Hello,

We sell garden tools through DIY stores and want to add a small robotic lawn mower for owners of small, fenced gardens. It mows by itself inside a buried boundary wire and drives home to charge. It belongs at the cheap end of the market, so cost matters a great deal. We plan on 10,000 a year.

It should cut a 180 mm swath and run 45 minutes on a charge, drawing 75 W on average. The owner sets the cutting height, at least from 30 to 50 mm, with the mower switched off and no more than a simple tool. It must climb and cross 20 degree slopes and travel at 30 m/min or more. One person carries it, so please stay under 12.5 kg and within 550 x 400 x 240 mm.

It lives outdoors in sun and rain, to IP54, and will bump into trees and furniture. EN 50636-2-107 applies. The blades must stop within 2 seconds when somebody presses stop, lifts the mower or tips it over. We want a few keys on top and no display, an app over the home Wi-Fi, and a mower that notices rain.

The dock exists already. It supplies 29.4 V at 2 A through two sprung fingers, 56 mm apart and 132 mm above the ground, facing the mower's nose. They stand 20 mm proud of the face that stops the mower and can be pushed back 10 mm. The mower may arrive 15 mm off to either side.

Our factory moulds plastics and assembles garden tools. Assembly is by hand with power screwdrivers, and there is no welding shop. Motors, seals and other standard parts are bought in. A new battery may be a job for the service centre.

Kind regards,
Product management, garden tools

The designer's answer:

**What the slope and the battery ask for**

I start with the slope, because it sizes the drive. At the 12.5 kg limit, with a tenth of the weight as rolling drag in grass, 20 degrees needs 12.5 x 9.81 x (0.34 + 0.09) = 53 N. On wheels of 90 mm radius that is 2.4 N m each.

The dock's 29.4 V is the full charge of seven lithium cells in series, so the pack is 25.9 V. With 2.6 Ah it holds 67 Wh, and 45 minutes at 75 W takes 56 Wh. That leaves 11 Wh in hand, which counts against lossy worm gears in the wheel drives.

**Three points on the ground**

Four fixed wheels would scrub the lawn in every turn. Two driven wheels with two casters make four contacts, and on bumpy ground a driven wheel can hang free. I take two driven rear wheels and one caster in the nose, so that both driven wheels always carry load.

The price is a narrower stance. I estimate the centre of mass 100 mm ahead of the axle and 120 mm up. With the caster swung to its worst side, the edge of the support triangle is about 86 mm away, and the mower tips at about 36 degrees.

Each wheel gets a bought planetary gearmotor: 63 rpm, 4 N m rated, 6 N m peak. Gearbox and motor are 117 mm long. Staggered one behind the other, they would take the cutter's room. End to end across the tub they leave 8.4 mm between them, and the mower is 360 mm wide, inside the 400 mm allowed. The 90 mm radius also keeps the trough under the motors 56.5 mm above the ground, just over the highest cut.

The wheel overhangs the gearbox's own bearings. With the whole 108 N weight on one wheel, 36 mm out, the 10 mm shaft sees 3.9 N m, or 40 MPa in bending. Stainless steel stands about 200 MPa in rotating bending, so I add no outer bearing; the life of the gearbox's bearings is to be tested. A die-cast aluminium flange carries each unit and its lip seal. A sintered hexagon hub, 22 mm across flats, spreads the torque into the nylon wheel.

**Cutting 180 mm with 60 W**

A rigid bar passes every stone's shock to the motor. Three small blades swinging on a 150 mm aluminium disc give way instead. They pivot at radius 66 mm and reach 90 mm, which makes the 180 mm cut. At 3,200 rpm each 2.5 g blade pulls on its pivot with about 20 N. The blades are hardened stainless and reversible.

The brushless motor drives the disc directly with 0.18 N m. A belt would allow a lower body, but the height limit doesn't ask for one: the motor ends 160 mm above the ground and the rim of its mounting 175 mm, under the inner cover.

For the cutting height I could lift the chassis on its wheels, which means moving three supports. I move the cutter alone. Its motor sits in a die-cast cup, 90 mm across, which slides in a collar of the tub and a sleeve above it. Seven grooves, 5 mm apart, give 25 to 55 mm. One M6 screw with a 90 degree point seats in a groove, and two turns free it. It points out between the left tyre and its arch, where a straight 5 mm key passes the tyre with about 6 mm to spare.

A toothed guard travels with the cup. Its 48 teeth end 5 mm below the blades and leave gaps of about 8 mm. The owner also needs a grip to move the cutter. Finger holes in the disc would put the hand among the blades, 35 mm from the axis, so the guard has a tongue on each side instead. The tongues reach 24 mm past the tub's flanks, and there the fingers are 30 mm outside the blades' reach, with the teeth between.

**Keeping the rain out of a shell with wheel arches**

A single outer shell would have to seal along its arches. I split the work: a top cover in ASA takes sun and rain, and under it an inner cover closes the tub over a 3 mm silicone cord squeezed by a quarter. Tub and inner cover are glass-filled nylon, since the tub holds motors, bushes and cutter. A membrane lets it breathe.

At 10,000 a year moulding suits all the shells, and the tub is worth four slides. The flanges and the cup are die-cast, because they hold seals and the cup carries heat away. Battery strap and disc are stamped. Without a welding shop, the caster's fork is one folded piece of 3 mm steel.

The bumper is polypropylene. Its nose gives 2.5 mm before its pads meet buttresses on the tub, and the tub also backs its four front towers, so a knock on the nose mostly bypasses the top cover's screw bosses. The two rear towers have no such backing; whether the cover's bosses there bear a knock from the side has to be worked out. I leave out bumper switches; a rise in wheel-motor current reports a collision.

**Docking**

The contacts are nickel-plated brass, 46 x 15 mm, centred 56 mm apart. A finger can land 23 mm off centre, less half its own width. Their faces lie 16 mm behind the bumper's nose, so the 20 mm fingers are pressed back 4 mm, or 6.5 mm when the nose gives.

**Stopping without software**

The stop button, a Hall switch over the caster's stem and a tilt switch clear a latch that only the confirm key sets again. The caster drops 6 mm when the nose is lifted and takes its magnet away. The latch brakes cutter and wheels without the controller, and 1.5 s later a relay cuts the drives. Disc and blades have about 0.0005 kg m2 of inertia, so at rated torque they stop in 0.0005 x 335 / 0.18 = 0.9 s.

**Boards, leads and the way in**

The main board lies over the wheel motors and the battery over the raised deck behind the nose. The plastic covers let the Wi-Fi through. Each pin-out on the main board has its own kind of plug, so a wrong lead can't put battery voltage where it does harm. Only the two wheel leads and the two wire-sensor leads can be swapped within their pairs, which the first run shows. The cutter's leads hang in a loop for its 30 mm of travel.

Assembly starts with the tub: bushes, wheel drives, caster, sleeve and cutter, then battery and boards. Top cover, keys and inner cover are built as one unit, joined to the tub by the keys' lead and screwed on from below. The charging plugs, handle, bumper, wheels, guard and disc follow. For service the handle and bumper come off, then twelve screws and the two charging plugs release the top. There is no battery hatch, which saves a seal.

**Against the brief**

- Size and mass: met, at 480 x 360 x 215 mm and 11.0 kg.
- Swath and cutting height: met, 180 mm and 25 to 55 mm. To move the cutter, the owner holds the guard's two tongues, outside the teeth. The mower must be off.
- Slope: torque met. At 11 kg each wheel needs 2.1 N m of its 4. One wheel pulling alone needs 4.2, above rated and below peak. Crossing a slope, the mower tips only at about 36 degrees, by the estimated centre of mass. Grip on wet grass is to be tested. There is no parking brake; whether gears and shorted motors hold the mower is to be tested.
- Speed: met on paper, 63 rpm x 0.565 m = 36 m/min.
- Run time at 75 W: energy met by a new pack, with 67 Wh for 56; consumption to be tested. Once the pack has lost 16% of its capacity it falls short, so its life must be worked out, and a larger pack chosen if that comes too soon. The cutter's full rated load is 60 W at the shaft, so tall grass shortens the run.
- IP54: to be tested. Sun: ASA suits the top cover, but the polypropylene bumper and the keys' PET film need UV-stabilised grades, which aren't specified yet.
- The standard and the 2 s stop: missed when the rear is lifted, otherwise to be tested. When the mower is lifted by its rear handle, the caster stays down at first, so only the tilt switch trips the latch. That switch has to ignore 20 degree slopes, and with the caster touching the ground 293 mm ahead of the axle, the rear wheels can hang 100 mm up while the blades still turn. Before release the rear must get lift sensing of its own that clears the latch. Whether the rear axle or the top cover moves for it, how far, and how its switch ignores bumps has to be worked out. The model doesn't have this sensing yet.
- Keys, app and rain: planned are three keys, Wi-Fi on the main board and two stainless screws on top that rain bridges. The screws and the keys' film are drawn, but the boards carry only their plugs and the stop button's switches: key switches, Wi-Fi, and the stop latch with its Hall and tilt switches aren't in the model yet. The software is to be tested.
- Collisions: to be tested. Sensing by current means that the mower pushes before it notices.
- Dock: met in height and reach, and 15 mm off to the side for fingers up to 16 mm wide. Their real width is a question to the buyer; wider ones need wider contacts.
- Volume: met by the choice of processes. Cost: not costed. Parts, tools and assembly must be priced before release, and the buyer has yet to name a target.

One more weakness comes from the layout: the blades end 90 mm inside the mower's flank, so a strip of that width stays uncut along a wall.

design.py (build123d, millimetres) builds the pieces and their assembly, and ends with product, the parts list, where each made piece names the folder of its shop programs. Its other words: bodies: what moves as one, the first standing still; joins: how the copies of a body hold; joints: a tree, each at 0 in the pose drawn; after: joints that move first; holds_by: the pair that keeps a setting, or hand, or load; lifted: off the floor for this move; stops: copies that meet at the end of a range; followers: pushed along until they touch; rolls: how it runs on the floor; springs: their two ends; cables: drawn only; order: each copy with the way it comes from, and how far; show: about six seconds of the product at work; along: threaded on before the wire is fixed; bends: pressed aside as the other moves; yearly: how many are made in a year; spec: the ratings, loads, sizes and flows of such a product; drives: what moves each axis; tools: tool points with their payload. Part 1 of 3:

FILE: design.py
import math
from functools import cache

from build123d import *

# The origin lies on the ground under the middle of the rear axle; the nose points to -y, the mower's left is +x.

# ---- Axes
AXLE_Z = 90
SPINDLE_Y = -141
HEIGHT_TRAVEL = 30  # the cut goes from 55 down to 25
SWIVEL_Y = -315
TRAIL = 22
CASTER_R = 44
CASTER_DROP = 6  # when the nose is lifted

# ---- Thread-forming screws: pilot, clearance hole, boss
LARGE_PILOT, LARGE_CLEAR, LARGE_BOSS = 3.2, 4.4, 8.4
SMALL_PILOT, SMALL_CLEAR, SMALL_BOSS = 2.4, 3.3, 6.4
METAL_PILOT = 3.4  # for the large screw in aluminium
BOSS_DRAFT, PIN_DRAFT, PIN_REACH, M4_CLEAR = 0.7, 0.6, 10, 4.5

# ---- Top cover
COVER_WALL = 3.6
COVER_HALF = 177
SILL_Z = 102  # the cover's lower edge, on the bumper
BUMPER_PLAN = [(180, -60), (180, -150), (180, -230), (178, -280), (171, -314), (157, -340), (134, -361), (99, -378), (53, -387), (0, -390)]
SILL_ROWS = [(SILL_Z, 3.2), (105, 3.5), (112, 24)]  # height, inset from the bumper's plan
SILL_ROOM_ROWS = [(90, 6.5), (102.8, 7), (108.6, 25)]
FOOT_PLAN = [(168, -40), (169, -150), (171, -230), (170, -279), (163, -311), (150, -335), (129, -355), (96, -372), (52, -381), (0, -384)]
BELT_PLAN = [(164, -40), (165, -150), (168, -230), (168, -279), (161, -310), (148, -333), (127, -353), (95, -370), (52, -379), (0, -382)]
BROW_PLAN = [(112, -40), (116, -150), (123, -230), (127, -274), (127, -299), (122, -318), (109, -336), (85, -353), (48, -364), (0, -367)]
FOOT_Z, BELT_Z, BROW_Z = 104, 147, 215
HOOD_ROWS = [(90, 181), (55, 194), (20, 203), (-15, 207.5), (-50, 209.2), (-85, 209.2), (-120, 207.8), (-155, 205), (-190, 201),
             (-225, 196), (-260, 190), (-295, 183), (-330, 176), (-365, 167), (-400, 137)]  # y, height on the centre line
HOOD_CROWN = (130, 3.5)  # half width, drop
SHOULDER_ROWS = [(-85, 190), (-120, 188.5), (-155, 186.5), (-190, 184), (-225, 181), (-260, 177.5), (-295, 174), (-330, 170), (-365, 162), (-400, 132)]
SHOULDER_CROWN = (185, 3)
FENDER_SECTION = [(125, 10.5), (131, 7), (215, 28)]  # x, drop under the hood's centre line: gutter, crest, outer edge
STEP_PLAN = [(121, 100), (121, -312), (82, -371), (80, -400)]  # the hood's raised outline at STEP_Z
STEP_Z, STEP_LEAN = 150, 10
BEVEL_ROWS = [(-120, 104, 40), (-160, 96, 34), (-200, 88, 23), (-240, 80, 15), (-280, 72, 8), (-320, 64, 5), (-360, 58, 4.5), (-400, 54, 4.5)]  # y, x of the ridge, slope outside it
ARCH_R, ARCH_FLARE = 117, 46  # the wheel arch is a cone about the axle
CHEEK = [(163, -136, 110), (153, -120, 166), (160, -268, 160)]  # three corners of the sunken flank
CHEEK_RAMP = [(160, -268, 160), (168, -279, 147), (170, -233, 108)]  # and of the facet in front of it
NICK_PLAN, NICK_DEPTH = [(138, -287), (119, -308), (121, -316)], 1.2  # the short crease on each shoulder
TAIL_PLAN = [(200, 13), (124, 74.5), (70, 78.5)]  # rear outline at TAIL_Z
TAIL_Z, TAIL_HALF, TAIL_LEAN = 140, 127, 2
PANEL_Z, PANEL_Y, PANEL_SIZE = 205, -62, (120, 112, 6)
WINDOW_Z, WINDOW_SIZE = 132, (120, 22, 10)
STRIP_PLAN = [(65, 50), (65, -177), (68, -177), (83, -156), (83, 50)]
STRIP_PROUD, STRIP_SUNK = 2.5, 1
STRIP_PEGS, PEG_D = [(74, 20), (74, -60), (74, -140)], 4  # they locate the taped strips
PEG_PLAYS, STRIP_END_PLAY = (1, 0.2, 1), 0.5  # the middle peg sets a strip lengthwise; its ends and outer pegs have room for the scatter of shrinkage

# ---- Bumper
BUMPER_Z, BUMPER_REAR, BUMPER_WALL, BUMPER_FLANGE = 63, -115, 4.2, 13
BUMPER_BLEND = [(0, 1.8), (0.6, 0.6), (2, 0)]  # its lower edge: rise, inset
BUMPER_TOWERS, TOWER_Z, TOWER_BORE, TOWER_D = [(144, -180), (140, -292), (94, -356)], 145, 9, 14
SADDLE_W, SADDLE_T, SADDLE_GAP = 8, 3.6, 0.15  # the tub backs the four front towers, so that a knock doesn't reach the cover's bosses
NOSE_PAD_W, NOSE_GIVE = 16, 2.5  # the band springs so far before its pads meet the tub's buttresses

# ---- Key panel and stop button
FILM_SIZE, FILM_WINDOW, FILM_T = (119, 111, 6), (80, 22, 10.5), 0.25
KEYS, KEY_HOLE = [(-24, -52), (0, -52), (24, -52)], 16  # automatic, home, confirm
RAIN_X, RAIN_Y = 8, -22
BUTTON_Y, BUTTON_TOP, BUTTON_SKIRT, BUTTON_WALL, BUTTON_TRAVEL = -92, 215, 207.5, 2.4, 1.8
BUTTON_BASE, BUTTON_FACE, BUTTON_NOSE = (92, 38, 4), (88, 30, 3), 3
GUIDE_X, GUIDE_D, GUIDE_BORE, GUIDE_Z = 30, 10.6, 7.2, 199
BUTTON_STEM_D, BUTTON_STEM_CORE, BUTTON_STEM_Z = 9.6, 6, 180  # a long stem keeps the button from tipping forward or back
STEM_TUBE_D, STEM_TUBE_PLAY = 14.6, (2, 0.4)  # the bore is oval, so the button can still rock toward either end
BUTTON_PIN_D, BUTTON_PIN_X, BUTTON_PIN_Z = 4, 18.5, 200.9  # a pin on each side of the middle, so that a push anywhere trips a switch
BOOT_SIZE, BOOT_WALL, BOOT_LEAN, BOOT_FREE = (83.4, 25.4, 12.5), 1.5, 20, 8.2  # 35 Shore A; the button keeps it bent by 0.6
PANEL_SCREWS, PANEL_BOSS_Z = [(45, PANEL_Y - 41), (45, PANEL_Y + 41)], 190  # they draw the cover onto the panel gasket
PANEL_WELL, PANEL_WELL_WALL = (11, 11, 3), 3.5
SEALING_WASHER_T = 1
SPRING_OD, SPRING_WIRE, SPRING_FREE, SPRING_COILS = 13, 0.7, 12, 3
SPRING_FITTED = BUTTON_TOP - BUTTON_WALL - PANEL_Z

# ---- Charging contacts
HOLDER_FLOOR_Y, HOLDER_FLOOR, HOLDER_WALL = -373, 2.5, 1.6
HOLDER_EAR, HOLDER_EAR_Z, HOLDER_EAR_T = (67, -366.5), 138.5, 2.5
CONTACT_X, CONTACT_SIZE, CONTACT_T, CONTACT_STUD = 28, (46, 15, 2), 1, 3
TAB_W, TAB_T, TAB_REACH, TAB_GRIP, TAB_PINCH, RECEPTACLE = 4.8, 0.8, 18, 6.4, 0.04, (7, 3.6, 16)  # DIN 46244 tab 4.8 x 0.8 and its receptacle
CONTACT_NUT_T = 2.4  # ISO 4032 M3: each tab is locked between two nuts, so that no plastic carries its contact pressure

TUB_WALL, TUB_DRAFT = 4, 0.6
TUB_HALF, TUB_REAR, TUB_FRONT, TUB_REAR_R, TUB_FRONT_R = 121, 58, -350, 14, 80
FLOOR_Z, DECK_Z, RIM_Z = 65, 104, 143
RAMP_Y = (-205, -222)  # the floor rises to the deck over the caster
RIM_W, RIM_T = 13, 4.5
TROUGH_R = 33.5
RECESS_R, RECESS_Z = 104, 80  # room for the guard at its top setting
BEAD_FRAME, BEAD_W, BEAD_X = (-72, -182, 92, 135), 4, 121.7  # rear, front, bottom, top
CORD, GROOVE_W, GROOVE_DEPTH, GROOVE_OUT = 3, 3.8, 2.25, 1.5  # 30 Shore A, squeezed by a quarter
LID_WALL, LID_DRAFT, LID_CROWN = 4, 3, (125, 18)
LID_ROWS = [(70, 181), (20, 192), (-30, 195), (-80, 195), (-130, 194), (-180, 191), (-230, 184), (-280, 175), (-330, 166), (-380, 154)]
LID_SCREWS = [(104, 66.5), (129.5, -56), (129.5, -165), (113.5, -321)]
COVER_SCREWS = [(129.5, -230), (34, -358.5)]
HANDLE_SCREW, HANDLE_SPACER = (66, 66.5), 7
CHIMNEY, CHIMNEY_LAND = (122, 114, 12), 10
RIB_T, RIB_Z = 2.4, 90
GROMMET_HOLE, GROMMET_NECK, GROMMET_OD, GROMMET_BORE, GROMMET_LIP = 8.5, 8.8, 11.5, 1.7, 1.5  # it grips a wire of 2, whose terminal passes the hole
VENT_AT, VENT_HOLE, VENT_PATCH = (-93, 39), 8, (15, 0.3)
BUTTRESS_X, BUTTRESS_Z, BUTTRESS_T, BUTTRESS_FACE = 45, 96, 2.8, 12  # they take a push on the charging contacts or on the bumper
BUTTRESS_Y = HOLDER_FLOOR_Y + HOLDER_FLOOR + 0.6
GROMMET_Z, CHARGE_GROMMET_X, HANDLE_GROMMET_X = 132, 7, 40
SWITCH_AT, SWITCH_HOLE, SWITCH_PANEL = (93, 39), 20, 2.3
CLIP_X, CLIP_Y, CLIP_Z, CLIP_REACH, CLIP_BORE = -99, (-85, -197), 98, 11, 8

# ---- Handle
HANDLE_HALF, HANDLE_Y, HANDLE_DEPTH, HANDLE_WALL = 88, (60, 90), 28, 3.5
TOUCH_SIZE, TOUCH_SHIFT, TOUCH_T = (146, 20, 3), 4.5, 1.2

# ---- Wheel drives
PAD_X, PAD_SIZE, PAD_Z, PAD_R = 121.2, (86, 56, 7), 95, 32.5
MOTOR_HOLE, LEAD_NOTCH_W, LEAD_NOTCH_R = 55, 6, 35.5  # the notch lets the motor's leads through
GASKET_BORE, GASKET_INSET, GASKET_T, GASKET_SQUEEZED = 55.4, 2, 1, 0.8
GASKET_WINDOWS = [(60, 46, 1.5), (76, 24, 1.5)]  # they leave a band and four bolt pads of 40 Shore A, and room for the squeezed rubber
MOTOR_BOLTS = [(y, z) for y in (-36, 36) for z in (-13, 23)]  # about the axle
MOUNT_T, MOUNT_SPIGOT, MOUNT_TOWER = 5.5, 4, 12.5
SEAL_OD, SEAL_W = 22, 7  # DIN 3760 AS 10 x 22 x 7
GEARBOX_D, GEARBOX_L, GEARBOX_PCD, GEARBOX_PILOT = 42, 44, 35, 25
CAN_D, CAN_L = 53, 73
SHAFT_D, SHAFT_FLAT, SHAFT_OUT, SHAFT_CUT, SHAFT_TAP = 10, 9, 42, 22, 14
HUB_AF, HUB_L = 22, 22.3

# ---- Drive wheels
WHEEL_X, WHEEL_W, WHEEL_WALL = 138, 38, 4
WHEEL_RIM_R, WHEEL_FACE = 69, 37
WHEEL_BACK, WHEEL_LIP, WHEEL_LIP_R = 2.5, 4.5, 70.5  # a bead that the tyre is stretched over
SPOKES, SPOKE_W, SPOKE_RELIEF, SPOKE_ANGLE = 5, 36, 5, 34
SPOKE_SLOT, SPOKE_SLOT_R = (26, 11, 4), 45
WELL_D, WELL_Z, CAP_D, CAP_T = 26, 29.3, 33, 2
TYRE_KEYS, TYRE_KEY = 10, (3, 3)
TYRE_STRETCH, TYRE_ROOT_R = 1.5, 74
TYRE_BORE_R = WHEEL_RIM_R - TYRE_STRETCH
LUGS, LUG_ROOT, LUG_TIP, LUG_GAP = 24, 13.5, 8.5, 7
HUB_Z = PAD_X + SHAFT_OUT - SHAFT_CUT - WHEEL_X

CUP_R, CUP_WALL, CUP_Z, CUP_FLOOR, CUTTER_Z = 45, 4, 76, 4, 90
CUP_FLANGE_R, CUP_FLANGE_T, CUP_GATE_X = 52, 5, 51
SEAL_BOSS_D, SEAL_BOSS_Z = 28, 78  # for DIN 3760 AS 8 x 22 x 7
COLLAR_R, COLLAR_TOP, WIPER, WIPER_GLAND = 50.2, 93.5, (90, 3), (2.45, 3.9)  # 60 Shore A, greased, squeezed by 18 %
SLEEVE_TOP, SLEEVE_WALL, SLEEVE_FLANGE_R, SLEEVE_SCREW_R = 140, 3.6, 54, 57
CUP_FLANGE_Z = SLEEVE_TOP + HEIGHT_TRAVEL
HORN_R, HORN_T = (48, 57), 3.4
HEIGHT_STEP, NOTCH_DEPTH, NOTCH_FLAT = 5, 1.3, 0.4  # a 90 degree groove round the cup for each height
HEIGHT_STEPS = range(0, HEIGHT_TRAVEL + 1, HEIGHT_STEP)
LOCK_Z, LOCK_ANGLE = 127, 15  # the screw points out between the left wheel and its arch, where a straight key reaches it
LOCK_D, LOCK_PITCH, LOCK_LENGTH, LOCK_THREAD, LOCK_POINT, LOCK_TURNS = 6, 1, 86, 14.5, 1, 2  # M6 with a 90 degree point
LOCK_HEAD, LOCK_SOCKET, LOCK_GROOVE = (10, 6), (5, 3.3), (5, 0.75)  # ISO 4762 head; DIN 6799 size 5
LOCK_NUT, LOCK_HOLE, LOCK_HOUSING_W, LOCK_RING_SEAT = (10, 5.2, 1.8), 6.6, 19, (9.3, 3.2)
LOCK_NUT_R, LOCK_CLIP_R, LOCK_BOSS_R, LOCK_BOSS_D = 56, 61.2, 128, 14  # from the spindle's axis
LOCK_TIP_R = CUP_R - NOTCH_DEPTH + (LOCK_POINT - NOTCH_FLAT) / 2
LOCK_STOP_R = LOCK_CLIP_R + LOCK_GROOVE[1] - 0.05 + LOCK_TURNS * LOCK_PITCH
SCALE_X, SCALE_Y, SCALE_T, SCALE_Z, TICK = (30, 42), -228, 2.8, 72, (0.8, 0.5)  # a tongue on the guard, read at the end of a fin on the tub
INDEX_X, INDEX_L = 45.5, 10
CUTTER_D, CUTTER_L, CUTTER_PCD, CUTTER_PILOT, CUTTER_SHAFT, CUTTER_FLAT = 57, 70, 38, 25, 8, 7.5
CUTTER_OUT, CUTTER_CUT, CUTTER_TAP = 28, 13, 12  # the shaft, its flat and the M4 in its end
GUARD_R, GUARD_WALL, GUARD_HOLE, GUARD_SCREW_R = 100, 3.8, 52, 37
GUARD_PROFILE, GUARD_GATE = [(53, CUP_Z), (92, 72), (98.5, 69)], (9, 2.4)
TEETH, TOOTH_W, TOOTH_ROOT_Z, TOOTH_TIP_Z = 48, 5, 64, 50
GRIP_END, GRIP_W, GRIP_T = 144, 30, 4  # a tongue on each side of the guard, held outside the tub's flank to set the height
GUSSET_ROWS = [(68.6, 92, 2.7), (64, 92.7, 2.55), (51, 95.8, 2.2)]  # behind each tooth: height, inner radius, thickness
DISC_D, DISC_T, DISC_Z, DISC_SCREW_R = 150, 3, 56, 15.5
DISC_HUB_D, DISC_HUB_L, DISC_FLANGE_D, DISC_FLANGE_T, DISC_SPIGOT, SET_SCREW_Z = 24, 18, 40, 5, 14, 10
DISC_HUB_FLOOR = CUTTER_Z - CUTTER_OUT - DISC_Z - DISC_T  # the end screw draws it against the shaft
BLADES, PIVOT_R, BLADE_SIZE, BLADE_T, BLADE_PITCH, BLADE_HOLE, BLADE_BEVEL, BLADE_LAND = 3, 66, (35, 18, 1), 0.6, 12, 6.3, 20, 0.1
PIVOT_HEAD, PIVOT_SHOULDER, PIVOT_THREAD, PIVOT_SOCKET = (9.5, 2.8), (6, 1), (4, 9), (3, 1.8)  # diameter, length
PIVOT_HOLE = 4.2

# ---- Caster
FORK_T, FORK_BEND, FORK_HALF, FORK_TOP, FORK_CROWN, FORK_EYE_R, FORK_HOLE = 3, 3, 22, 99, 34, 15, 8.1
FORK_LEG = [(-FORK_CROWN / 2, 62, 8), (16, CASTER_R - FORK_EYE_R, 14), (TRAIL + FORK_EYE_R, CASTER_R - FORK_EYE_R, 14), (TRAIL + FORK_EYE_R, 64, 8), (FORK_CROWN / 2, 84, 8)]  # y, z, radius
STEM_D, STEM_COLLAR, STEM_THREAD, STEM_TOP = 9.95, (16, 2), 8, 136.5  # with a thin nut, 4.7 clear of the stretched tyre
BUSH_BORE, BUSH_OD, BUSH_OVER, BUSH_L, BUSH_FLANGE = 10, 16, 0.04, 10, (22, 3)  # ISO 2795
BUSH_TOWER_D, BUSH_TOWER_Z = 23, 124
STEM_CAP_SKIRT, STEM_CAP_WALL, STEM_CAP_GRIP = 5.5, 1.4, 0.8
STEM_GROOVE, PIN_GROOVE = (8, 1.05), (7, 0.95)  # DIN 6799 sizes 8 and 7
MAGNET = (4, 3)  # north pole up
PIN_D, PIN_HEAD, PIN_END = 7.94, (13, 3), 4
CASTER_HALF, CASTER_HUB_R, CASTER_RIM_R, CASTER_WALL = 16, 14.5, 37, 3.5
CASTER_CAP_D, CASTER_PLAY = 72, 0.3
BEARING_D, BEARING_W, BEARING_GRIP = 22, 7, 0.08  # 608

# ---- Battery
BATTERY_SIZE, BATTERY_H, BATTERY_Y = (132, 70, 3), 21, -264
STRAP_SIZE, STRAP_T, STRAP_X = (172, 40, 4), 2, 77
FOAM_SIZE, PAD_T, PAD_SQUEEZED = (120, 36, 3), 6, 4.1
BATTERY_Z = DECK_Z + TUB_WALL
STRAP_Z = BATTERY_Z + BATTERY_H + PAD_SQUEEZED

# ---- Boards: size, screw holes and plugs (kind, x, y) about the board's middle
BOARD_T, BOARD_HOLE, BOARD_R = 1.6, 3.2, 2
VH_PITCH, NV_PITCH, POST_HOLE = 3.96, 5, 1.7  # JST VH and NV
POWER_PITCH = {"VH2": VH_PITCH, "VH3": VH_PITCH, "VH4": VH_PITCH, "VH2P3": 2 * VH_PITCH, "NV2": NV_PITCH, "NV3": NV_PITCH}  # VH2P3 has no middle post
PLUG_KINDS = {"VH2": (7.9, 8.5, 16.5), "VH3": (11.8, 8.5, 16.5), "VH4": (15.8, 8.5, 16.5), "VH2P3": (11.8, 8.5, 16.5), "NV2": (10, 8.5, 16.5), "NV3": (15, 8.5, 16.5),
              "XH2": (7.4, 5.8, 9.8), "XH4": (12.4, 5.8, 9.8), "XH6": (17.4, 5.8, 9.8), "XH7": (19.9, 5.8, 9.8), "XA4": (12.5, 6.4, 9.8), "PH4": (9.9, 4.5, 8)}  # JST, mated
MAIN_AT, MAIN_SIZE, MAIN_HOLES = (0, 0, 124), (152, 96), [(x, y) for x in (-68, 68) for y in (-42, 42)]
# Each pin-out has a kind of plug of its own, so that no lead fits where it would do harm
MAIN_PLUGS = {"switch": ("VH2P3", 52.5, -40), "battery": ("VH4", 37, -40), "charge": ("NV3", 19, -40), "left": ("VH2", 0, -40), "right": ("VH2", -28, -40), "cutter": ("NV2", -53, -40),
              "front": ("XH4", -54, 41), "lift": ("PH4", -38, 41), "control": ("XA4", -22, 41), "keys": ("XH7", -2, 41), "handle": ("XH2", 18, 41), "rear": ("XH4", 54, 41)}
DRIVER_AT, DRIVER_SIZE, DRIVER_HOLES = (-83, SPINDLE_Y, 96), (44, 84), [(0, -36), (0, 36)]
DRIVER_PLUGS = {"power": ("NV2", 14, 34), "control": ("XA4", -13, 36), "phases": ("VH3", 6, -16), "halls": ("XH6", 6, -27)}
SENSOR_AT, SENSOR_SIZE, SENSOR_HOLES = [(0, -336, 116), (0, 43, 80)], (100, 16), [(-30, 0), (30, 0)]
SENSOR_PLUGS = {"out": ("XH4", -17, 0)}
LIFT_AT, LIFT_SIZE, LIFT_HOLES = (0, SWIVEL_Y + 4, STEM_TOP + 2), (44, 26), [(-18, -4), (18, -4)]
LIFT_PLUGS = {"out": ("PH4", 0, 8)}
KEY_AT, KEY_SIZE, KEY_HOLES = (0, -68, 190.2), (68, 72), [(x, y) for x in (-13, 13) for y in (-31, 31)]
KEY_PLUGS = {"out": ("XH7", 0, -4), "rain": ("XH2", 0, 29)}  # on the underside
KEY_OPENING = ((0, BUTTON_Y - KEY_AT[1]), 16.5)  # for the stop button's tube
STOP_SWITCH, STOP_PLUNGER_X, STOP_PLUNGER_UP, STOP_STROKE = (13.3, 5.3, 6.5), -1.5, 2.3, 2.1  # it trips after 0.8

UP = (Align.CENTER, Align.CENTER, Align.MIN)
DOWN = (Align.CENTER, Align.CENTER, Align.MAX)
SIDES = (1, -1)


# ---------------------------------------------------------------- Shapes that many pieces use

def slope(degrees):
    return math.tan(math.radians(degrees))


def both(points):
    """The points and their mirror images on the -x side."""
    return [(side * x, y) for x, y in points for side in SIDES]


def mirrored(half):
    """A whole outline from its half on the +x side."""
    return half + [(-x, y) for x, y in half[::-1] if x]


def ring_of(radius, count, start=0, y=0):
    turns = [math.radians(start + 360 * k / count) for k in range(count)]
    return [(radius * math.cos(a), y + radius * math.sin(a)) for a in turns]


def inset_points(points, inset, sharp=False):
    """An open, clockwise row of points moved inward; sharp keeps straight sides parallel."""
    ways = [(Vector(b) - Vector(a)).normalized() for a, b in zip(points, points[1:])]
    moved = []
    for point, before, after in zip(points, ways[:1] + ways, ways + ways[-1:]):
        way = (before + after).normalized()
        step = inset / way.dot(after) if sharp else inset
        moved.append((point[0] + way.Y * step, point[1] - way.X * step))
    return moved


def turned(profile, at=(0, 0)):
    """A profile of (radius, z) revolved about an upright axis."""
    with BuildPart() as solid:
        with BuildSketch(Plane.XZ):
            Polygon(*profile, align=None)
        revolve(axis=Axis.Z)
    return solid.part.moved(Location(at))


def post(at, d, root, tip, draft=BOSS_DRAFT):
    """A round boss or core pin, d across at its tip and wider toward its root."""
    return turned([(0, root), (d / 2 + abs(tip - root) * slope(draft), root), (d / 2, tip), (0, tip)], at)


def pilot_hole(at, d, mouth, floor):
    """A cored hole for a thread-forming screw: d across where the thread grips."""
    depth = min(abs(floor - mouth), PIN_REACH * d)
    return post(at, d + 0.1 - 2 * depth * slope(PIN_DRAFT), mouth, mouth + math.copysign(depth, floor - mouth), PIN_DRAFT)


def block(size, z0, z1, lean=0, at=(0, 0), inset=0):
    """A rounded rectangle (width, length, radius) at z0, carried to z1 with its sides leaning in."""
    with BuildPart() as solid:
        for z, by in ((z0, inset), (z1, inset + abs(z1 - z0) * slope(lean))):
            with BuildSketch(Plane.XY.offset(z)), Locations(at):
                RectangleRounded(size[0] - 2 * by, size[1] - 2 * by, max(size[2] - by, 0.3))
        loft(ruled=True)
    return solid.part


def rib(a, b, root, tip, thickness=RIB_T):
    """An upright rib from a to b, with draft from its root to its tip."""
    way = (Vector(b) - Vector(a)).normalized()
    across = Vector(-way.Y, way.X)
    rings = []
    for z, grow in ((root, abs(tip - root) * slope(0.55)), (tip, 0)):
        ends, half = (Vector(*a, z) - way * grow, Vector(*b, z) + way * grow), across * (thickness / 2 + grow)
        rings.append(Wire.make_polygon([ends[0] - half, ends[1] - half, ends[1] + half, ends[0] + half]))
    return Solid.make_loft(rings, ruled=True)


def zone(x, y, z):
    """The box between two values on each axis."""
    return Solid.make_box(x[1] - x[0], y[1] - y[0], z[1] - z[0], Plane((x[0], y[0], z[0])))


def bore(start, way, d, length):
    return Solid.make_cylinder(d / 2, length, Plane(start, z_dir=way))


def prism(points, z0, z1):
    return Solid.extrude(Face(Wire.make_polygon([(x, y, z0) for x, y in points])), (0, 0, z1 - z0))


def roof(rows, crown, depth):
    """All that lies under a crowned roof, lowered by depth."""
    half, drop = crown
    wires = []
    for y, z in rows:
        left, top, right = (-half, y, z - drop - depth), (0, y, z - depth), (half, y, z - drop - depth)
        corners = [right, (half, y, 80), (-half, y, 80), left]
        wires.append(Wire([Edge.make_three_point_arc(left, top, right), *(Edge.make_line(a, b) for a, b in zip(corners, corners[1:]))]))
    return Solid.make_loft(wires)


def on_axle(side, x):
    """Places a piece whose z runs outward along the rear axle, and whose y points up."""
    return Location(Plane((side * x, 0, AXLE_Z), x_dir=(0, side, 0), z_dir=(side, 0, 0)))


def on_lock(radius):
    """Places a piece whose z runs outward along the lock screw, so far from the spindle's axis."""
    return Pos(0, SPINDLE_Y, LOCK_Z) * Rot(0, 0, LOCK_ANGLE) * Location(Plane.YZ.offset(radius))


def on_board(board, points):
    return [(board[0] + x, board[1] + y) for x, y in points]


# ---------------------------------------------------------------- The skin

def nose_wire(half, z, inset, back=110):
    """A smooth U round the nose, closed by straight lines behind."""
    points = [Vector(x, y, z) for x, y in inset_points(mirrored(half), inset)]
    steps = [(Vector(b) - Vector(a)).length for a, b in zip(mirrored(BUMPER_PLAN), mirrored(BUMPER_PLAN)[1:])]
    curve = Edge.make_spline(points, parameters=[sum(steps[:k]) for k in range(len(points))])
    corners = [points[-1], Vector(points[-1].X, back, z), Vector(points[0].X, back, z), points[0]]
    return Wire([curve, *(Edge.make_line(a, b) for a, b in zip(corners, corners[1:]))])


def band(rows):
    """The bumper's plan lofted through rows of (height, inset)."""
    return Solid.make_loft([nose_wire(BUMPER_PLAN, z, inset, -20) for z, inset in rows], ruled=True)


def leaning(points, z0, z1, lean, inset):
    """A prism on a clockwise polygon whose sides lean in by lean degrees."""
    rings = [(z, inset_points(points, inset + (z - z0) * slope(lean), True)) for z in (z0, z1)]
    return Solid.make_loft([Wire.make_polygon([(x, y, z) for x, y in ring]) for z, ring in rings], ruled=True)


def flanks(depth):
    """The wall round the nose: upright to the belt line, chamfered above it."""
    foot = 88 if depth else FOOT_Z
    return Solid.make_loft([nose_wire(FOOT_PLAN, foot, depth), nose_wire(BELT_PLAN, BELT_Z - depth / 4, depth), nose_wire(BROW_PLAN, BROW_Z, depth * 1.2)], ruled=True)


def fender_roof(depth):
    section = [(x + depth * 0.3, drop + depth) for x, drop in FENDER_SECTION]
    wires = []
    for y, z in HOOD_ROWS[:10]:
        side = [(x, y, z - drop) for x, drop in section] + [(section[-1][0], y, 85)]
        wires.append(Wire.make_polygon(side + [(-x, y, z) for x, y, z in side[::-1]]))
    return Solid.make_loft(wires)


def hood_height(x, y):
    (y0, z0), (y1, z1) = next(pair for pair in zip(HOOD_ROWS, HOOD_ROWS[1:]) if pair[1][0] <= y)
    return z0 + (z1 - z0) * (y - y0) / (y1 - y0) - HOOD_CROWN[1] * (x / HOOD_CROWN[0]) ** 2


def bevel(depth, side):
    """What is taken off the hood outside its ridge."""
    wires = []
    for y, ridge, angle in BEVEL_ROWS:
        fall = slope(angle)
        z = hood_height(ridge, y) - depth * math.hypot(1, fall)
        corners = [(30, z + (ridge - 30) * fall), (125, z - (125 - ridge) * fall), (125, 290), (30, 290)]
        wires.append(Wire.make_polygon([(side * x, y, height) for x, height in corners]))
    return Solid.make_loft(wires)


def arch(depth):
    """Both wheel arches: a double cone about the axle."""
    def radius(x):
        return ARCH_R - depth / math.cos(math.radians(ARCH_FLARE)) + (COVER_HALF - x) * slope(ARCH_FLARE)
    with BuildPart() as cone:
        with BuildSketch(Plane.XZ):
            Polygon((-210, 0), (-210, -radius(210)), (-80, -radius(80)), (80, -radius(80)), (210, -radius(210)), (210, 0), align=None)
        revolve(axis=Axis.X)
    return cone.part.moved(Pos(0, 0, AXLE_Z))


def cheek(depth):
    """The hollow in the left flank."""
    with BuildPart() as hollow:
        add(zone((130, 200), (-330, -50), (85, 195)))
        for a, b, c in (map(Vector, CHEEK), map(Vector, CHEEK_RAMP)):
            normal = (b - a).cross(c - a).normalized()
            split(bisect_by=Plane(a, z_dir=normal if normal.X > 0 else -normal).offset(-depth))
    return hollow.part


def tail(depth):
    """All that lies in front of the cover's rear face."""
    edge = [(-x, y) for x, y in TAIL_PLAN] + TAIL_PLAN[::-1]
    return leaning([(-200, -420)] + edge + [(200, -420)], 70, 230, TAIL_LEAN, depth - (TAIL_Z - 70) * slope(TAIL_LEAN))


@cache
def skin(depth):
    """The top cover's outer body, or with a depth the body that lies so far under its surface."""
    hood = roof(HOOD_ROWS, HOOD_CROWN, depth) & leaning(mirrored(STEP_PLAN), STEP_Z - 20, 220, STEP_LEAN, depth - 20 * slope(STEP_LEAN))
    hood -= [bevel(depth, side) - arch(depth) for side in SIDES]
    with BuildPart() as body:
        add(roof(SHOULDER_ROWS, SHOULDER_CROWN, depth) & flanks(depth))
        add([cheek(depth), cheek(depth).mirror(Plane.YZ)], mode=Mode.SUBTRACT)
        add(hood & flanks(depth))
        add(fender_roof(depth) & arch(depth))
        add(block(PANEL_SIZE, PANEL_Z - depth, BUTTON_TOP, -20, (0, PANEL_Y), -depth * 0.7), mode=Mode.SUBTRACT)
    return body.part


def cover_room(depth):
    """The hollow under the cover: open below, at the arches and behind the wheels."""
    return skin(depth) - (zone((-TAIL_HALF, TAIL_HALF), (30, 110), (TAIL_Z, 230)) - tail(depth))


def ceiling(x, y):
    """The height of the cover's underside."""
    return max(point.Z for point, _ in skin(COVER_WALL).solid().find_intersection_points(Axis((x, y, 120), (0, 0, 1))))


def strip_zone(side, gap=0, end_play=0):
    points = [(x, y - math.copysign(end_play, y - STRIP_PEGS[1][1])) for x, y in STRIP_PLAN[::-1]]
    ring = inset_points(points[-1:] + points + points[:1], -gap, True)[1:-1]
    return prism([(side * x, y) for x, y in ring], 170, 220)


def window(y0, y1, lean, inset=0):
    """The nose window's outline at y0, carried forward to y1."""
    return block(WINDOW_SIZE, -y0, -y1, lean, (0, WINDOW_Z), inset).moved(Location(Plane.XZ))


# ---------------------------------------------------------------- Top cover and what it carries

def stem_bore():
    """The way for the stop button's stem, with the stem's own draft."""
    width, length = (BUTTON_STEM_D + play for play in STEM_TUBE_PLAY)
    with BuildPart() as way:
        with BuildSketch(Plane.XY.offset(BUTTON_STEM_Z)), Locations((0, BUTTON_Y)):
            SlotOverall(width, length)
        extrude(amount=BUTTON_TOP - BUTTON_STEM_Z, taper=-PIN_DRAFT)
    return way.part


def make_top_cover():
    bosses = [(at, RIM_Z + LID_WALL, LARGE_BOSS, LARGE_PILOT) for at in both(COVER_SCREWS)]
    bosses += [(at, RIM_Z + LID_WALL + HANDLE_SPACER, LARGE_BOSS, LARGE_PILOT) for at in both([HANDLE_SCREW])]
    bosses += [(at, PANEL_BOSS_Z, LARGE_BOSS, LARGE_PILOT) for at in both(PANEL_SCREWS)]
    bosses += [(at, TOWER_Z, LARGE_BOSS, LARGE_PILOT) for at in both(BUMPER_TOWERS)]
    bosses += [(at, HOLDER_EAR_Z, SMALL_BOSS, SMALL_PILOT) for at in both([HOLDER_EAR])]
    bosses += [(at, KEY_AT[2] + BOARD_T, SMALL_BOSS, SMALL_PILOT) for at in on_board(KEY_AT, KEY_HOLES)]
    guide_top = BUTTON_TOP - BUTTON_WALL - BUTTON_TRAVEL
    with BuildPart() as cover:
        add(skin(0))
        add(band(SILL_ROWS))
        add(tail(0) & zone((-COVER_HALF, COVER_HALF), (-400, 110), (SILL_Z, 230)), mode=Mode.INTERSECT)
        add(cover_room(COVER_WALL), mode=Mode.SUBTRACT)
        add(band(SILL_ROOM_ROWS), mode=Mode.SUBTRACT)
        # Channels for the strips, the creases on the shoulders, the nose window
        add([strip_zone(side, 0.2) - roof(HOOD_ROWS, HOOD_CROWN, STRIP_SUNK) for side in SIDES], mode=Mode.SUBTRACT)
        add([prism([(side * x, y) for x, y in NICK_PLAN], 160, 190) - roof(SHOULDER_ROWS, SHOULDER_CROWN, NICK_DEPTH) for side in SIDES], mode=Mode.SUBTRACT)
        add(window(HOLDER_FLOOR_Y + 1, -430, -1), mode=Mode.SUBTRACT)
        # Screw bosses, cored up to the wall
        add(Part() + [post(at, d, BUTTON_TOP, z, 0.55) for at, z, d, _ in bosses] & skin(COVER_WALL / 2))
        add([pilot_hole(at, pilot, z, ceiling(*at) - 0.5) for at, z, _, pilot in bosses], mode=Mode.SUBTRACT)
        # Collars that guide the stop button, stop it, and keep rain from its pins
        for at in both([(GUIDE_X, BUTTON_Y)]):
            add([post(at, GUIDE_D, PANEL_Z - 1, guide_top), post(at, GUIDE_D, PANEL_Z - 1, GUIDE_Z)])
        add([post(at, BUTTON_PIN_D + 4, PANEL_Z - 1, guide_top - 1) for at in both([(BUTTON_PIN_X, BUTTON_Y)])])
        add([post((0, BUTTON_Y), STEM_TUBE_D + 0.6, PANEL_Z - 1, guide_top - 0.5), post((0, BUTTON_Y), STEM_TUBE_D, PANEL_Z - 1, BUTTON_STEM_Z)])
        add(stem_bore(), mode=Mode.SUBTRACT)
        holes = [(at, GUIDE_BORE) for at in both([(GUIDE_X, BUTTON_Y)])] + [(at, BUTTON_PIN_D + 0.8) for at in both([(BUTTON_PIN_X, BUTTON_Y)])]
        holes += [(at, KEY_HOLE) for at in KEYS] + [(at, SMALL_CLEAR) for at in both([(RAIN_X, RAIN_Y)])] + [(at, PEG_D) for at in both(STRIP_PEGS)]
        add([post(at, d, 192, BUTTON_TOP, 0) for at, d in holes], mode=Mode.SUBTRACT)
    return cover.part


def strip(side):
    with BuildPart() as trim:
        add(roof(HOOD_ROWS, HOOD_CROWN, -STRIP_PROUD) & strip_zone(side, end_play=STRIP_END_PLAY))
        add(roof(HOOD_ROWS, HOOD_CROWN, STRIP_SUNK), mode=Mode.SUBTRACT)
        add([post((side * x, y), PEG_D - play, hood_height(x, y) + 1, hood_height(x, y) - COVER_WALL - 0.5, 0) for (x, y), play in zip(STRIP_PEGS, PEG_PLAYS)])
    return trim.part


def make_left_strip():
    return strip(1)


def make_right_strip():
    with BuildPart() as trim:
        add(strip(1))
        mirror(about=Plane.YZ, mode=Mode.REPLACE)
    return trim.part


def bumper_body(depth):
    """The band with its rear ends trimmed, or the room so far inside it."""
    top, low = SILL_Z - depth, BUMPER_Z - depth
    with BuildPart() as body:
        add(band([(low + rise, inset + depth) for rise, inset in BUMPER_BLEND] + [(top - 2, 0.7 + depth), (top, 2.5 + depth)]))
        end = [(-200, -420), (-200, BUMPER_REAR), (200, BUMPER_REAR), (200, -420)]
        add(leaning(end, BUMPER_Z - 10, SILL_Z + 10, 1, depth), mode=Mode.INTERSECT)
    return body.part


def bumper_opening():
    """All that the bumper's top flange leaves free."""
    with BuildPart() as opening:
        add(band([(BUMPER_Z - 10, BUMPER_FLANGE + 0.9), (SILL_Z + 5, BUMPER_FLANGE)]))
        for x, y in both(BUMPER_TOWERS):
            outward = Vector(x, min(y - TUB_FRONT - TUB_FRONT_R, 0) * 1.3).normalized()
            with BuildSketch(Plane.XY.offset(BUMPER_Z - 12)):
                SlotCenterPoint(Vector(x, y) + outward * 20, (x, y), TOWER_BORE + 12)
            extrude(amount=60, mode=Mode.SUBTRACT)
        for at in both([(BUTTRESS_X, BUTTRESS_Y - NOSE_GIVE - NOSE_PAD_W / 2)]):
            add(block((NOSE_PAD_W, NOSE_PAD_W, 1.5), SILL_Z, BUMPER_Z - 12, 1, at), mode=Mode.SUBTRACT)
    return opening.part


def make_bumper():
    with BuildPart() as bumper:
        add(bumper_body(0))
        add(bumper_body(BUMPER_WALL), mode=Mode.SUBTRACT)
        # Ribs behind the band, and hollow towers up to the cover's bosses
        plan = mirrored(BUMPER_PLAN)
        inner, outer = inset_points(plan, BUMPER_FLANGE - 1.5), inset_points(plan, 3)
        add([rib(a, b, SILL_Z - 2.5, BUMPER_Z + 4, 2) for a, b in list(zip(inner, outer))[1:-1]])
        add(bumper_opening(), mode=Mode.SUBTRACT)
        add([post(at, TOWER_D, SILL_Z - 1, TOWER_Z, 1) for at in both(BUMPER_TOWERS)])
        add([post(at, TOWER_BORE, SILL_Z - 6, TOWER_Z - 3, 1) for at in both(BUMPER_TOWERS)], mode=Mode.SUBTRACT)
        with Locations(*[(x, y, TOWER_Z) for x, y in both(BUMPER_TOWERS)]):
            Hole(LARGE_CLEAR / 2, 4)
    return bumper.part


def make_key_film():
    with BuildPart() as film:
        with BuildSketch():
            RectangleRounded(*FILM_SIZE)
            with Locations((0, BUTTON_Y - PANEL_Y)):
                RectangleRounded(*FILM_WINDOW, mode=Mode.SUBTRACT)
            with Locations(*both([(RAIN_X, RAIN_Y - PANEL_Y)])):
                Circle(SMALL_CLEAR / 2, mode=Mode.SUBTRACT)
        extrude(amount=FILM_T)
    return film.part


def button_body(depth):
    with BuildPart() as body:
        for z, size, y in ((BUTTON_SKIRT - depth / 10, BUTTON_BASE, -BUTTON_NOSE), (BUTTON_SKIRT + 1.2, BUTTON_BASE, -BUTTON_NOSE), (BUTTON_TOP - depth, BUTTON_FACE, 0)):
            with BuildSketch(Plane.XY.offset(z)), Locations((0, y)):
                RectangleRounded(size[0] - 2 * depth, size[1] - 2 * depth, max(size[2] - depth, 1))
        loft(ruled=True)
    return body.part


def make_stop_button():
    inside = BUTTON_TOP - BUTTON_WALL
    with BuildPart() as button:
        add(button_body(0))
        fillet(button.edges().group_by(Axis.Z)[-1], 1.2)
        add(button_body(BUTTON_WALL), mode=Mode.SUBTRACT)
        for at in both([(GUIDE_X, 0)]):
            add(post(at, GUIDE_BORE - 0.8, inside + 0.5, GUIDE_Z))
            add(pilot_hole(at, SMALL_PILOT, GUIDE_Z, inside), mode=Mode.SUBTRACT)
        add([post(at, BUTTON_PIN_D - 0.3, inside + 0.5, BUTTON_PIN_Z) for at in both([(BUTTON_PIN_X, 0)])])
        add(post((0, 0), BUTTON_STEM_D, inside + 0.5, BUTTON_STEM_Z, PIN_DRAFT))
        chamfer(button.edges().group_by(Axis.Z)[0], 0.4)
        add(post((0, 0), BUTTON_STEM_CORE, BUTTON_STEM_Z, inside, PIN_DRAFT), mode=Mode.SUBTRACT)
    return button.part


def boot_body(depth):
    return block(BOOT_SIZE, BOOT_FREE, 0, BOOT_LEAN, inset=depth)


def make_button_boot():
    """A thin skirt from the cover up to the stop button's roof: it shuts the rain out from the holes under the button."""
    with BuildPart() as boot:
        add(boot_body(0))
        add(boot_body(BOOT_WALL), mode=Mode.SUBTRACT)
    return boot.part


def make_button_spring():
    with BuildPart() as spring:
        Cylinder(SPRING_OD / 2, SPRING_FITTED, align=UP)
        Cylinder(SPRING_OD / 2 - SPRING_WIRE, SPRING_FITTED, align=UP, mode=Mode.SUBTRACT)
    return spring.part


def make_contact_holder():
    back = HOLDER_FLOOR_Y + HOLDER_FLOOR
    with BuildPart() as holder:
        add(window(back, -390, 1, 0.15))
        add(window(HOLDER_FLOOR_Y, -391, -1, HOLDER_WALL + 0.45), mode=Mode.SUBTRACT)
        add(block((4, WINDOW_SIZE[1] - 2, 0.5), -back - 1, 380, 1, (0, WINDOW_Z)).moved(Location(Plane.XZ)))  # bar between the contacts
        add(flanks(0.6), mode=Mode.INTERSECT)
        for x, y in both([HOLDER_EAR]):  # slotted ears
            ear = block((18, HOLDER_EAR_T + 0.08, 0.5), -back + 0.5, -y - 3.5, 0.6, (x - math.copysign(3, x), HOLDER_EAR_Z - HOLDER_EAR_T / 2)).moved(Location(Plane.XZ))
            slot = block((SMALL_CLEAR, 10, 0.5), -y, -y - 5, -2, (x, HOLDER_EAR_Z)).moved(Location(Plane.XZ))
            add(ear - slot - post((x, y), SMALL_CLEAR, HOLDER_EAR_Z - 5, HOLDER_EAR_Z + 5, 0))
        add([bore((x, back + 1, WINDOW_Z), (0, -1, 0), SMALL_CLEAR, 5) for x in (-CONTACT_X, CONTACT_X)], mode=Mode.SUBTRACT)
    return holder.part


def make_charging_contact():
    with BuildPart() as plate:
        with BuildSketch():
            RectangleRounded(*CONTACT_SIZE)
            Circle(CONTACT_STUD / 2, mode=Mode.SUBTRACT)  # for an M3 clinch stud
        extrude(amount=CONTACT_T)
    return plate.part


# ---------------------------------------------------------------- Chassis

def tub_outline(z, inset):
    with BuildSketch(Plane.XY.offset(z)) as plan:
        with Locations((0, (TUB_REAR + TUB_FRONT) / 2)):
            Rectangle(2 * (TUB_HALF - inset), TUB_REAR - TUB_FRONT - 2 * inset)
        fillet(plan.vertices().group_by(Axis.Y)[0], TUB_FRONT_R - inset)
        fillet(plan.vertices().group_by(Axis.Y)[-1], TUB_REAR_R - inset)
    return plan.sketch.face().outer_wire()


def tub_prism(*rows):
    """The tub's outline lofted through rows of (height, inset)."""
    return Solid.make_loft([tub_outline(z, inset) for z, inset in rows], ruled=True)


def wall_inset(z):
    """How far the tub's wall has leaned in at a height."""
    return (RIM_Z - z) * slope(TUB_DRAFT)


@cache
def tub_body(depth):
    """The tub's outer body, or the room so far inside it."""
    top = RIM_Z + depth
    belly = inset_points([(70, FLOOR_Z), (RAMP_Y[0], FLOOR_Z), (RAMP_Y[1], DECK_Z), (-360, DECK_Z)], depth, True)
    with BuildPart() as body:
        with BuildSketch(Plane.YZ) as side:
            Polygon(*belly, (-360, 160), (70, 160), align=None)
            fillet(side.vertices().filter_by_position(Axis.X, RAMP_Y[1] - 10, RAMP_Y[0] + 10), 6)
            with Locations((0, AXLE_Z)):
                Circle(TROUGH_R - depth)
        extrude(amount=130, both=True)
        add(tub_prism((50, depth + wall_inset(50)), (top, depth + wall_inset(top))), mode=Mode.INTERSECT)
        add(post((0, SPINDLE_Y), 2 * (RECESS_R - 1 + depth), 50, RECESS_Z + depth, 3), mode=Mode.SUBTRACT)
        add([post(at, 4.5 + 1.6 * depth, 55, MAIN_AT[2] - 14 + depth * 0.8, 2.5) for at in MAIN_HOLES], mode=Mode.SUBTRACT)  # hollow posts
    return body.part


def motor_pad(thickness, inset=0):
    """The outline that the motor flange and its seat share, about the axle."""
    with BuildPart() as pad:
        with BuildSketch():
            with Locations((0, PAD_Z - AXLE_Z)):
                RectangleRounded(PAD_SIZE[0] - 2 * inset, PAD_SIZE[1] - 2 * inset, PAD_SIZE[2] - inset)
            Circle(PAD_R - inset)
        extrude(amount=thickness)
    return pad.part


def tub_side_holes(side):
    """What the side slides form: the motor's opening with the notch for its leads, and its bolt holes."""
    notch = block((LEAD_NOTCH_R, LEAD_NOTCH_W, 2), -7, 1, -BOSS_DRAFT, (-side * LEAD_NOTCH_R / 2, 0))
    holes = [post((0, 0), MOTOR_HOLE, 1, -7) + notch] + [post(at, M4_CLEAR, -7, 1, 0) for at in MOTOR_BOLTS]
    return [hole.moved(on_axle(side, PAD_X)) for hole in holes]


def lock_way():
    """The lock screw's drilled hole through the tub's wall, with the seat for its O-ring."""
    seat, depth = LOCK_RING_SEAT
    steps = [(0, -9), (LOCK_HOLE / 2, -9), (LOCK_HOLE / 2, -depth - (seat - LOCK_HOLE) / 2 / slope(59)), (seat / 2, -depth), (seat / 2, 0), (0, 0)]
    return turned(steps).moved(on_lock(LOCK_BOSS_R))


def saddle(tower, way, reach):
    """A web from the tub's wall with a hollow face that backs one of the bumper's towers."""
    centre, way = Vector(tower), Vector(way)
    face, across = centre + way * (TOWER_D / 2 + 1.3), Vector(-way.Y, way.X) * SADDLE_W / 2
    webs = [(face, centre + way * reach, BUTTRESS_T), (face - across, face + across, SADDLE_T)]
    body = Part() + [rib((a.X, a.Y), (b.X, b.Y), RIM_Z - RIM_T, DECK_Z + 1, t) for a, b, t in webs]
    return body - post(tower, TOWER_D + 2 * SADDLE_GAP, DECK_Z, TOWER_Z, 1)


def buttress(x):
    face = BUTTRESS_Y + BUTTRESS_T / 2
    webs = [((x, TUB_FRONT + 3), (x, face)), ((x - BUTTRESS_FACE / 2, face), (x + BUTTRESS_FACE / 2, face))]
    return Part() + [rib(a, b, RIM_Z - RIM_T, BUTTRESS_Z, BUTTRESS_T) for a, b in webs]


def grommet_holes():
    front = [bore((x, TUB_FRONT - 1, GROMMET_Z), (0, 1, 0), GROMMET_HOLE, 7) for x in (-CHARGE_GROMMET_X, CHARGE_GROMMET_X)]
    return front + [bore((HANDLE_GROMMET_X, TUB_REAR + 1, GROMMET_Z), (0, -1, 0), GROMMET_HOLE, 7)]


def boss_cores():
    """The lift sensor's tall bosses are cored from below too."""
    return [post(at, 3.4, DECK_Z - 1, LIFT_AT[2] - PIN_REACH * SMALL_PILOT - 2.5, 1.5) for at in on_board(LIFT_AT, LIFT_HOLES)]


def flank_bead():
    """The raised frame and waist line on the left flank."""
    rear, front, bottom, top = BEAD_FRAME
    with BuildPart() as bead:
        with BuildSketch(Plane.YZ.offset(BEAD_X)) as lines:
            for by, mode in ((0, Mode.ADD), (BEAD_W, Mode.SUBTRACT)):
                with Locations(((rear + front) / 2, bottom)):
                    RectangleRounded(rear - front - 2 * by, 2 * (top - bottom - by), 15 - by, mode=mode)
            with Locations((0, bottom)):
                Rectangle(500, 100, align=(Align.CENTER, Align.MAX), mode=Mode.SUBTRACT)
            with Locations(((rear + front) / 2, bottom)):
                Rectangle(rear - front + 50, BEAD_W / 2)
        extrude(amount=-2)
    return bead.part

def make_tub():
    floor, shelf, deck = FLOOR_Z + 2, RECESS_Z + 2, DECK_Z + 2
    sleeve_screws = ring_of(SLEEVE_SCREW_R, 4, 45, SPINDLE_Y)
    large = [(at, shelf, COLLAR_TOP) for at in sleeve_screws] + [(at, deck, STRAP_Z) for at in both([(STRAP_X, BATTERY_Y)])]
    large += [((CLIP_X, y), floor, CLIP_Z) for y in CLIP_Y]
    small = [(at, MAIN_AT[2] - 12, MAIN_AT[2]) for at in MAIN_HOLES] + [(at, shelf, DRIVER_AT[2]) for at in on_board(DRIVER_AT, DRIVER_HOLES)]
    small += [(at, root, board[2]) for board, root in zip(SENSOR_AT, (deck, floor)) for at in on_board(board, SENSOR_HOLES)]
    small += [(at, deck, LIFT_AT[2]) for at in on_board(LIFT_AT, LIFT_HOLES)]
    wiper_r, wiper_z = CUP_R + WIPER_GLAND[0], COLLAR_TOP - WIPER_GLAND[1]
    with BuildPart() as tub:
        add(tub_body(0))
        add(tub_prism((RIM_Z - RIM_T, -RIM_W), (RIM_Z, 0.05 - RIM_W)))
        for side in SIDES:
            add(motor_pad(-2.5).moved(on_axle(side, PAD_X)))
        add([flank_bead(), flank_bead().mirror(Plane.YZ)])
        # Backing for the bumper, boss for the lock screw, index for the height scale
        for side in SIDES:
            corner, nose = [(side * x, y) for x, y in BUMPER_TOWERS[1:]]
            add([buttress(side * BUTTRESS_X), saddle(corner, (-side, 0), 24.5), saddle(nose, (0, 1), 29.5)])
        add(post((0, 0), LOCK_BOSS_D, -5.5, 0, LOCK_ANGLE + 2).moved(on_lock(LOCK_BOSS_R)) & zone((TUB_HALF - TUB_WALL, COVER_HALF), (SPINDLE_Y, 0), (DECK_Z, RIM_Z)))
        add(rib((INDEX_X, SCALE_Y + SCALE_T / 2), (INDEX_X, SCALE_Y + SCALE_T / 2 - INDEX_L), deck, SCALE_Z, SCALE_T))
        add(tub_body(TUB_WALL), mode=Mode.SUBTRACT)
        # Gasket groove
        groove = [tub_prism((RIM_Z - GROOVE_DEPTH, by - GROOVE_OUT), (RIM_Z + 1, by - GROOVE_OUT)) for by in (-GROOVE_W / 2, GROOVE_W / 2)]
        add(groove[0] - groove[1], mode=Mode.SUBTRACT)
        # Collar for the motor cup, tower for the caster, frame for the battery
        add(turned([(0, CUP_Z), (COLLAR_R - 0.4, CUP_Z), (COLLAR_R, shelf), (COLLAR_R - 0.2, COLLAR_TOP), (0, COLLAR_TOP)], (0, SPINDLE_Y)))
        add(post((0, SWIVEL_Y), BUSH_TOWER_D, deck, BUSH_TOWER_Z))
        add(block(BATTERY_SIZE, deck, deck + 12, 1, (0, BATTERY_Y), -3) - block(BATTERY_SIZE, deck - 1, deck + 13, -1, (0, BATTERY_Y), -0.3))
        # Ribs and bosses
        ribs = [rib(a, b, floor, RIB_Z) for a, b in zip(ring_of(COLLAR_R - 2, 8, 0, SPINDLE_Y), ring_of(130, 8, 0, SPINDLE_Y))]
        ribs += [rib((-TUB_HALF, -56), (TUB_HALF, -56), floor, RIB_Z + 6)]
        ribs += [rib((-100, SWIVEL_Y), (100, SWIVEL_Y), deck, deck + 12)]
        ribs += [rib((x, RAMP_Y[1]), (x, SWIVEL_Y), deck - 10, deck + 10) for x in (-STRAP_X, STRAP_X)]
        add(Part() + ribs & tub_body(TUB_WALL / 2))
        add([post(at, LARGE_BOSS, root, tip) for at, root, tip in large] + [post(at, SMALL_BOSS, root, tip) for at, root, tip in small])
        add([pilot_hole(at, LARGE_PILOT, tip, root + 1) for at, root, tip in large], mode=Mode.SUBTRACT)
        add([pilot_hole(at, SMALL_PILOT, tip, root + 1) for at, root, tip in small], mode=Mode.SUBTRACT)
        # Openings
        add(turned([(0, CUP_Z - 1), (CUP_R + 0.3, CUP_Z - 1), (CUP_R + 0.2, shelf), (CUP_R + 0.3, wiper_z), (wiper_r, wiper_z), (wiper_r + 0.05, COLLAR_TOP), (0, COLLAR_TOP)], (0, SPINDLE_Y)), mode=Mode.SUBTRACT)
        add(post((0, SWIVEL_Y), BUSH_OD, DECK_Z - 1, BUSH_TOWER_Z + 1, 0), mode=Mode.SUBTRACT)
        add([post(SWITCH_AT, SWITCH_HOLE, FLOOR_Z - 1, FLOOR_Z + 5, 0), post(SWITCH_AT, SWITCH_HOLE + 4, FLOOR_Z + SWITCH_PANEL, FLOOR_Z + 5, 0)], mode=Mode.SUBTRACT)
        add(post(VENT_AT, VENT_HOLE, FLOOR_Z - 1, FLOOR_Z + 5, 0), mode=Mode.SUBTRACT)
        add(tub_side_holes(1) + tub_side_holes(-1) + [lock_way()] + grommet_holes() + boss_cores(), mode=Mode.SUBTRACT)
        add([post(at, LARGE_CLEAR, RIM_Z - RIM_T, RIM_Z, 0) for at in both(LID_SCREWS + COVER_SCREWS + [HANDLE_SCREW])], mode=Mode.SUBTRACT)
    return tub.part


def lid_body(depth):
    """The inner cover's dome with its chimney up to the key panel, or the room so far inside it."""
    top, foot = PANEL_Z - COVER_WALL, RIM_Z - depth
    with BuildPart() as body:
        add(tub_prism((foot, depth), (top, depth + (top - foot) * slope(LID_DRAFT))))
        add(roof(LID_ROWS, LID_CROWN, depth), mode=Mode.INTERSECT)
        add(block(CHIMNEY, top - depth * 1.2, 170, -LID_DRAFT, (0, PANEL_Y), depth))
    return body.part


def lid_pilots():
    return [pilot_hole(at, LARGE_PILOT, RIM_Z, RIM_Z + 12.7) for at in both(LID_SCREWS)]


def panel_wells(depth):
    """Cups under the chimney's corners for the panel screws: their hollows, or with a depth their outsides."""
    top = PANEL_Z - COVER_WALL - (3 if depth else 0)
    return [block(PANEL_WELL, PANEL_BOSS_Z - depth, top, -1, at, -depth) for at in both(PANEL_SCREWS)]


def make_inner_cover():
    top, flange = PANEL_Z - COVER_WALL, RIM_Z + LID_WALL
    with BuildPart() as lid:
        add(lid_body(0))
        add(tub_prism((RIM_Z, 0.05 - RIM_W), (flange, 0.1 - RIM_W)))
        add(lid_body(LID_WALL), mode=Mode.SUBTRACT)
        add(block(CHIMNEY, top - 6, top + 1, -1, (0, PANEL_Y), CHIMNEY_LAND), mode=Mode.SUBTRACT)
        add(panel_wells(PANEL_WELL_WALL))
        add(panel_wells(0) + [post(at, LARGE_CLEAR, PANEL_BOSS_Z - 5, PANEL_BOSS_Z, 0) for at in both(PANEL_SCREWS)], mode=Mode.SUBTRACT)
        groove = [block(CHIMNEY, top - GROOVE_DEPTH, top + 1, 0, (0, PANEL_Y), CHIMNEY_LAND / 2 + by) for by in (-GROOVE_W / 2, GROOVE_W / 2)]
        add(groove[0] - groove[1], mode=Mode.SUBTRACT)
        add([post(at, LARGE_BOSS - 0.6, flange - 1, RIM_Z + 15) for at in both(LID_SCREWS)])
        add([post(at, LARGE_BOSS, flange - 1, flange + HANDLE_SPACER) for at in both([HANDLE_SCREW])])
        add(lid_pilots() + [post(at, LARGE_CLEAR, flange + HANDLE_SPACER, RIM_Z) for at in both(COVER_SCREWS + [HANDLE_SCREW])], mode=Mode.SUBTRACT)
    return lid.part


def cord(path):
    with BuildPart() as gasket:
        with BuildSketch(Plane(path @ 0, z_dir=path % 0)):
            Circle(CORD / 2)
        sweep(path=path)
    return gasket.part


def make_tub_gasket():
    return cord(tub_outline(0, -GROOVE_OUT))


def make_panel_gasket():
    with BuildSketch() as plan:
        RectangleRounded(CHIMNEY[0] - CHIMNEY_LAND, CHIMNEY[1] - CHIMNEY_LAND, CHIMNEY[2] - CHIMNEY_LAND / 2)
    return cord(plan.sketch.face().outer_wire())


def make_grommet():
    r, neck, inside, end = GROMMET_OD / 2, GROMMET_NECK / 2, GROMMET_BORE / 2, -TUB_WALL - GROMMET_LIP
    with BuildPart() as grommet:
        add(turned([(inside, GROMMET_LIP), (r, GROMMET_LIP), (r, 0), (neck, 0), (neck, -TUB_WALL), (neck + 0.6, -TUB_WALL), (neck + 0.6, -TUB_WALL - 0.4), (neck - 0.5, end), (inside, end)]))
    return grommet.part


def handle_body(depth):
    top, length = RIM_Z - RIM_T, HANDLE_Y[1] - HANDLE_Y[0]
    with BuildPart() as body:
        add(block((2 * HANDLE_HALF, 4 * length, 18), top - HANDLE_DEPTH - depth, top - depth, 2, (0, HANDLE_Y[1] - 2 * length), depth))
        fillet(body.edges().group_by(Axis.Z)[-1], 6 - depth)
    return body.part


def make_handle():
    with BuildPart() as handle:
        add(handle_body(0))
        add(handle_body(HANDLE_WALL), mode=Mode.SUBTRACT)
        split(bisect_by=Plane((0, HANDLE_Y[0], RIM_Z - RIM_T - HANDLE_DEPTH), z_dir=(0, 1, -slope(0.6))))
        add([post(at, LARGE_CLEAR, RIM_Z - 10, RIM_Z, 0) for at in both([HANDLE_SCREW])], mode=Mode.SUBTRACT)
    return handle.part


def make_touch_strip():
    with BuildPart() as electrode:
        with BuildSketch():
            with Locations((0, TOUCH_SHIFT)):
                RectangleRounded(*TOUCH_SIZE)
            with Locations(*both([(HANDLE_SCREW[0], 0)])):
                Circle(LARGE_CLEAR / 2, mode=Mode.SUBTRACT)
        extrude(amount=TOUCH_T)
    return electrode.part


def make_battery_strap():
    with BuildPart() as strap:
        with BuildSketch():
            RectangleRounded(*STRAP_SIZE)
            with Locations(*both([(STRAP_X, 0)])):
                Circle(LARGE_CLEAR / 2, mode=Mode.SUBTRACT)
        extrude(amount=STRAP_T)
    return strap.part


def make_battery_pad():
    with BuildPart() as pad:
        with BuildSketch():
            RectangleRounded(*FOAM_SIZE)
        extrude(amount=PAD_T)
    return pad.part
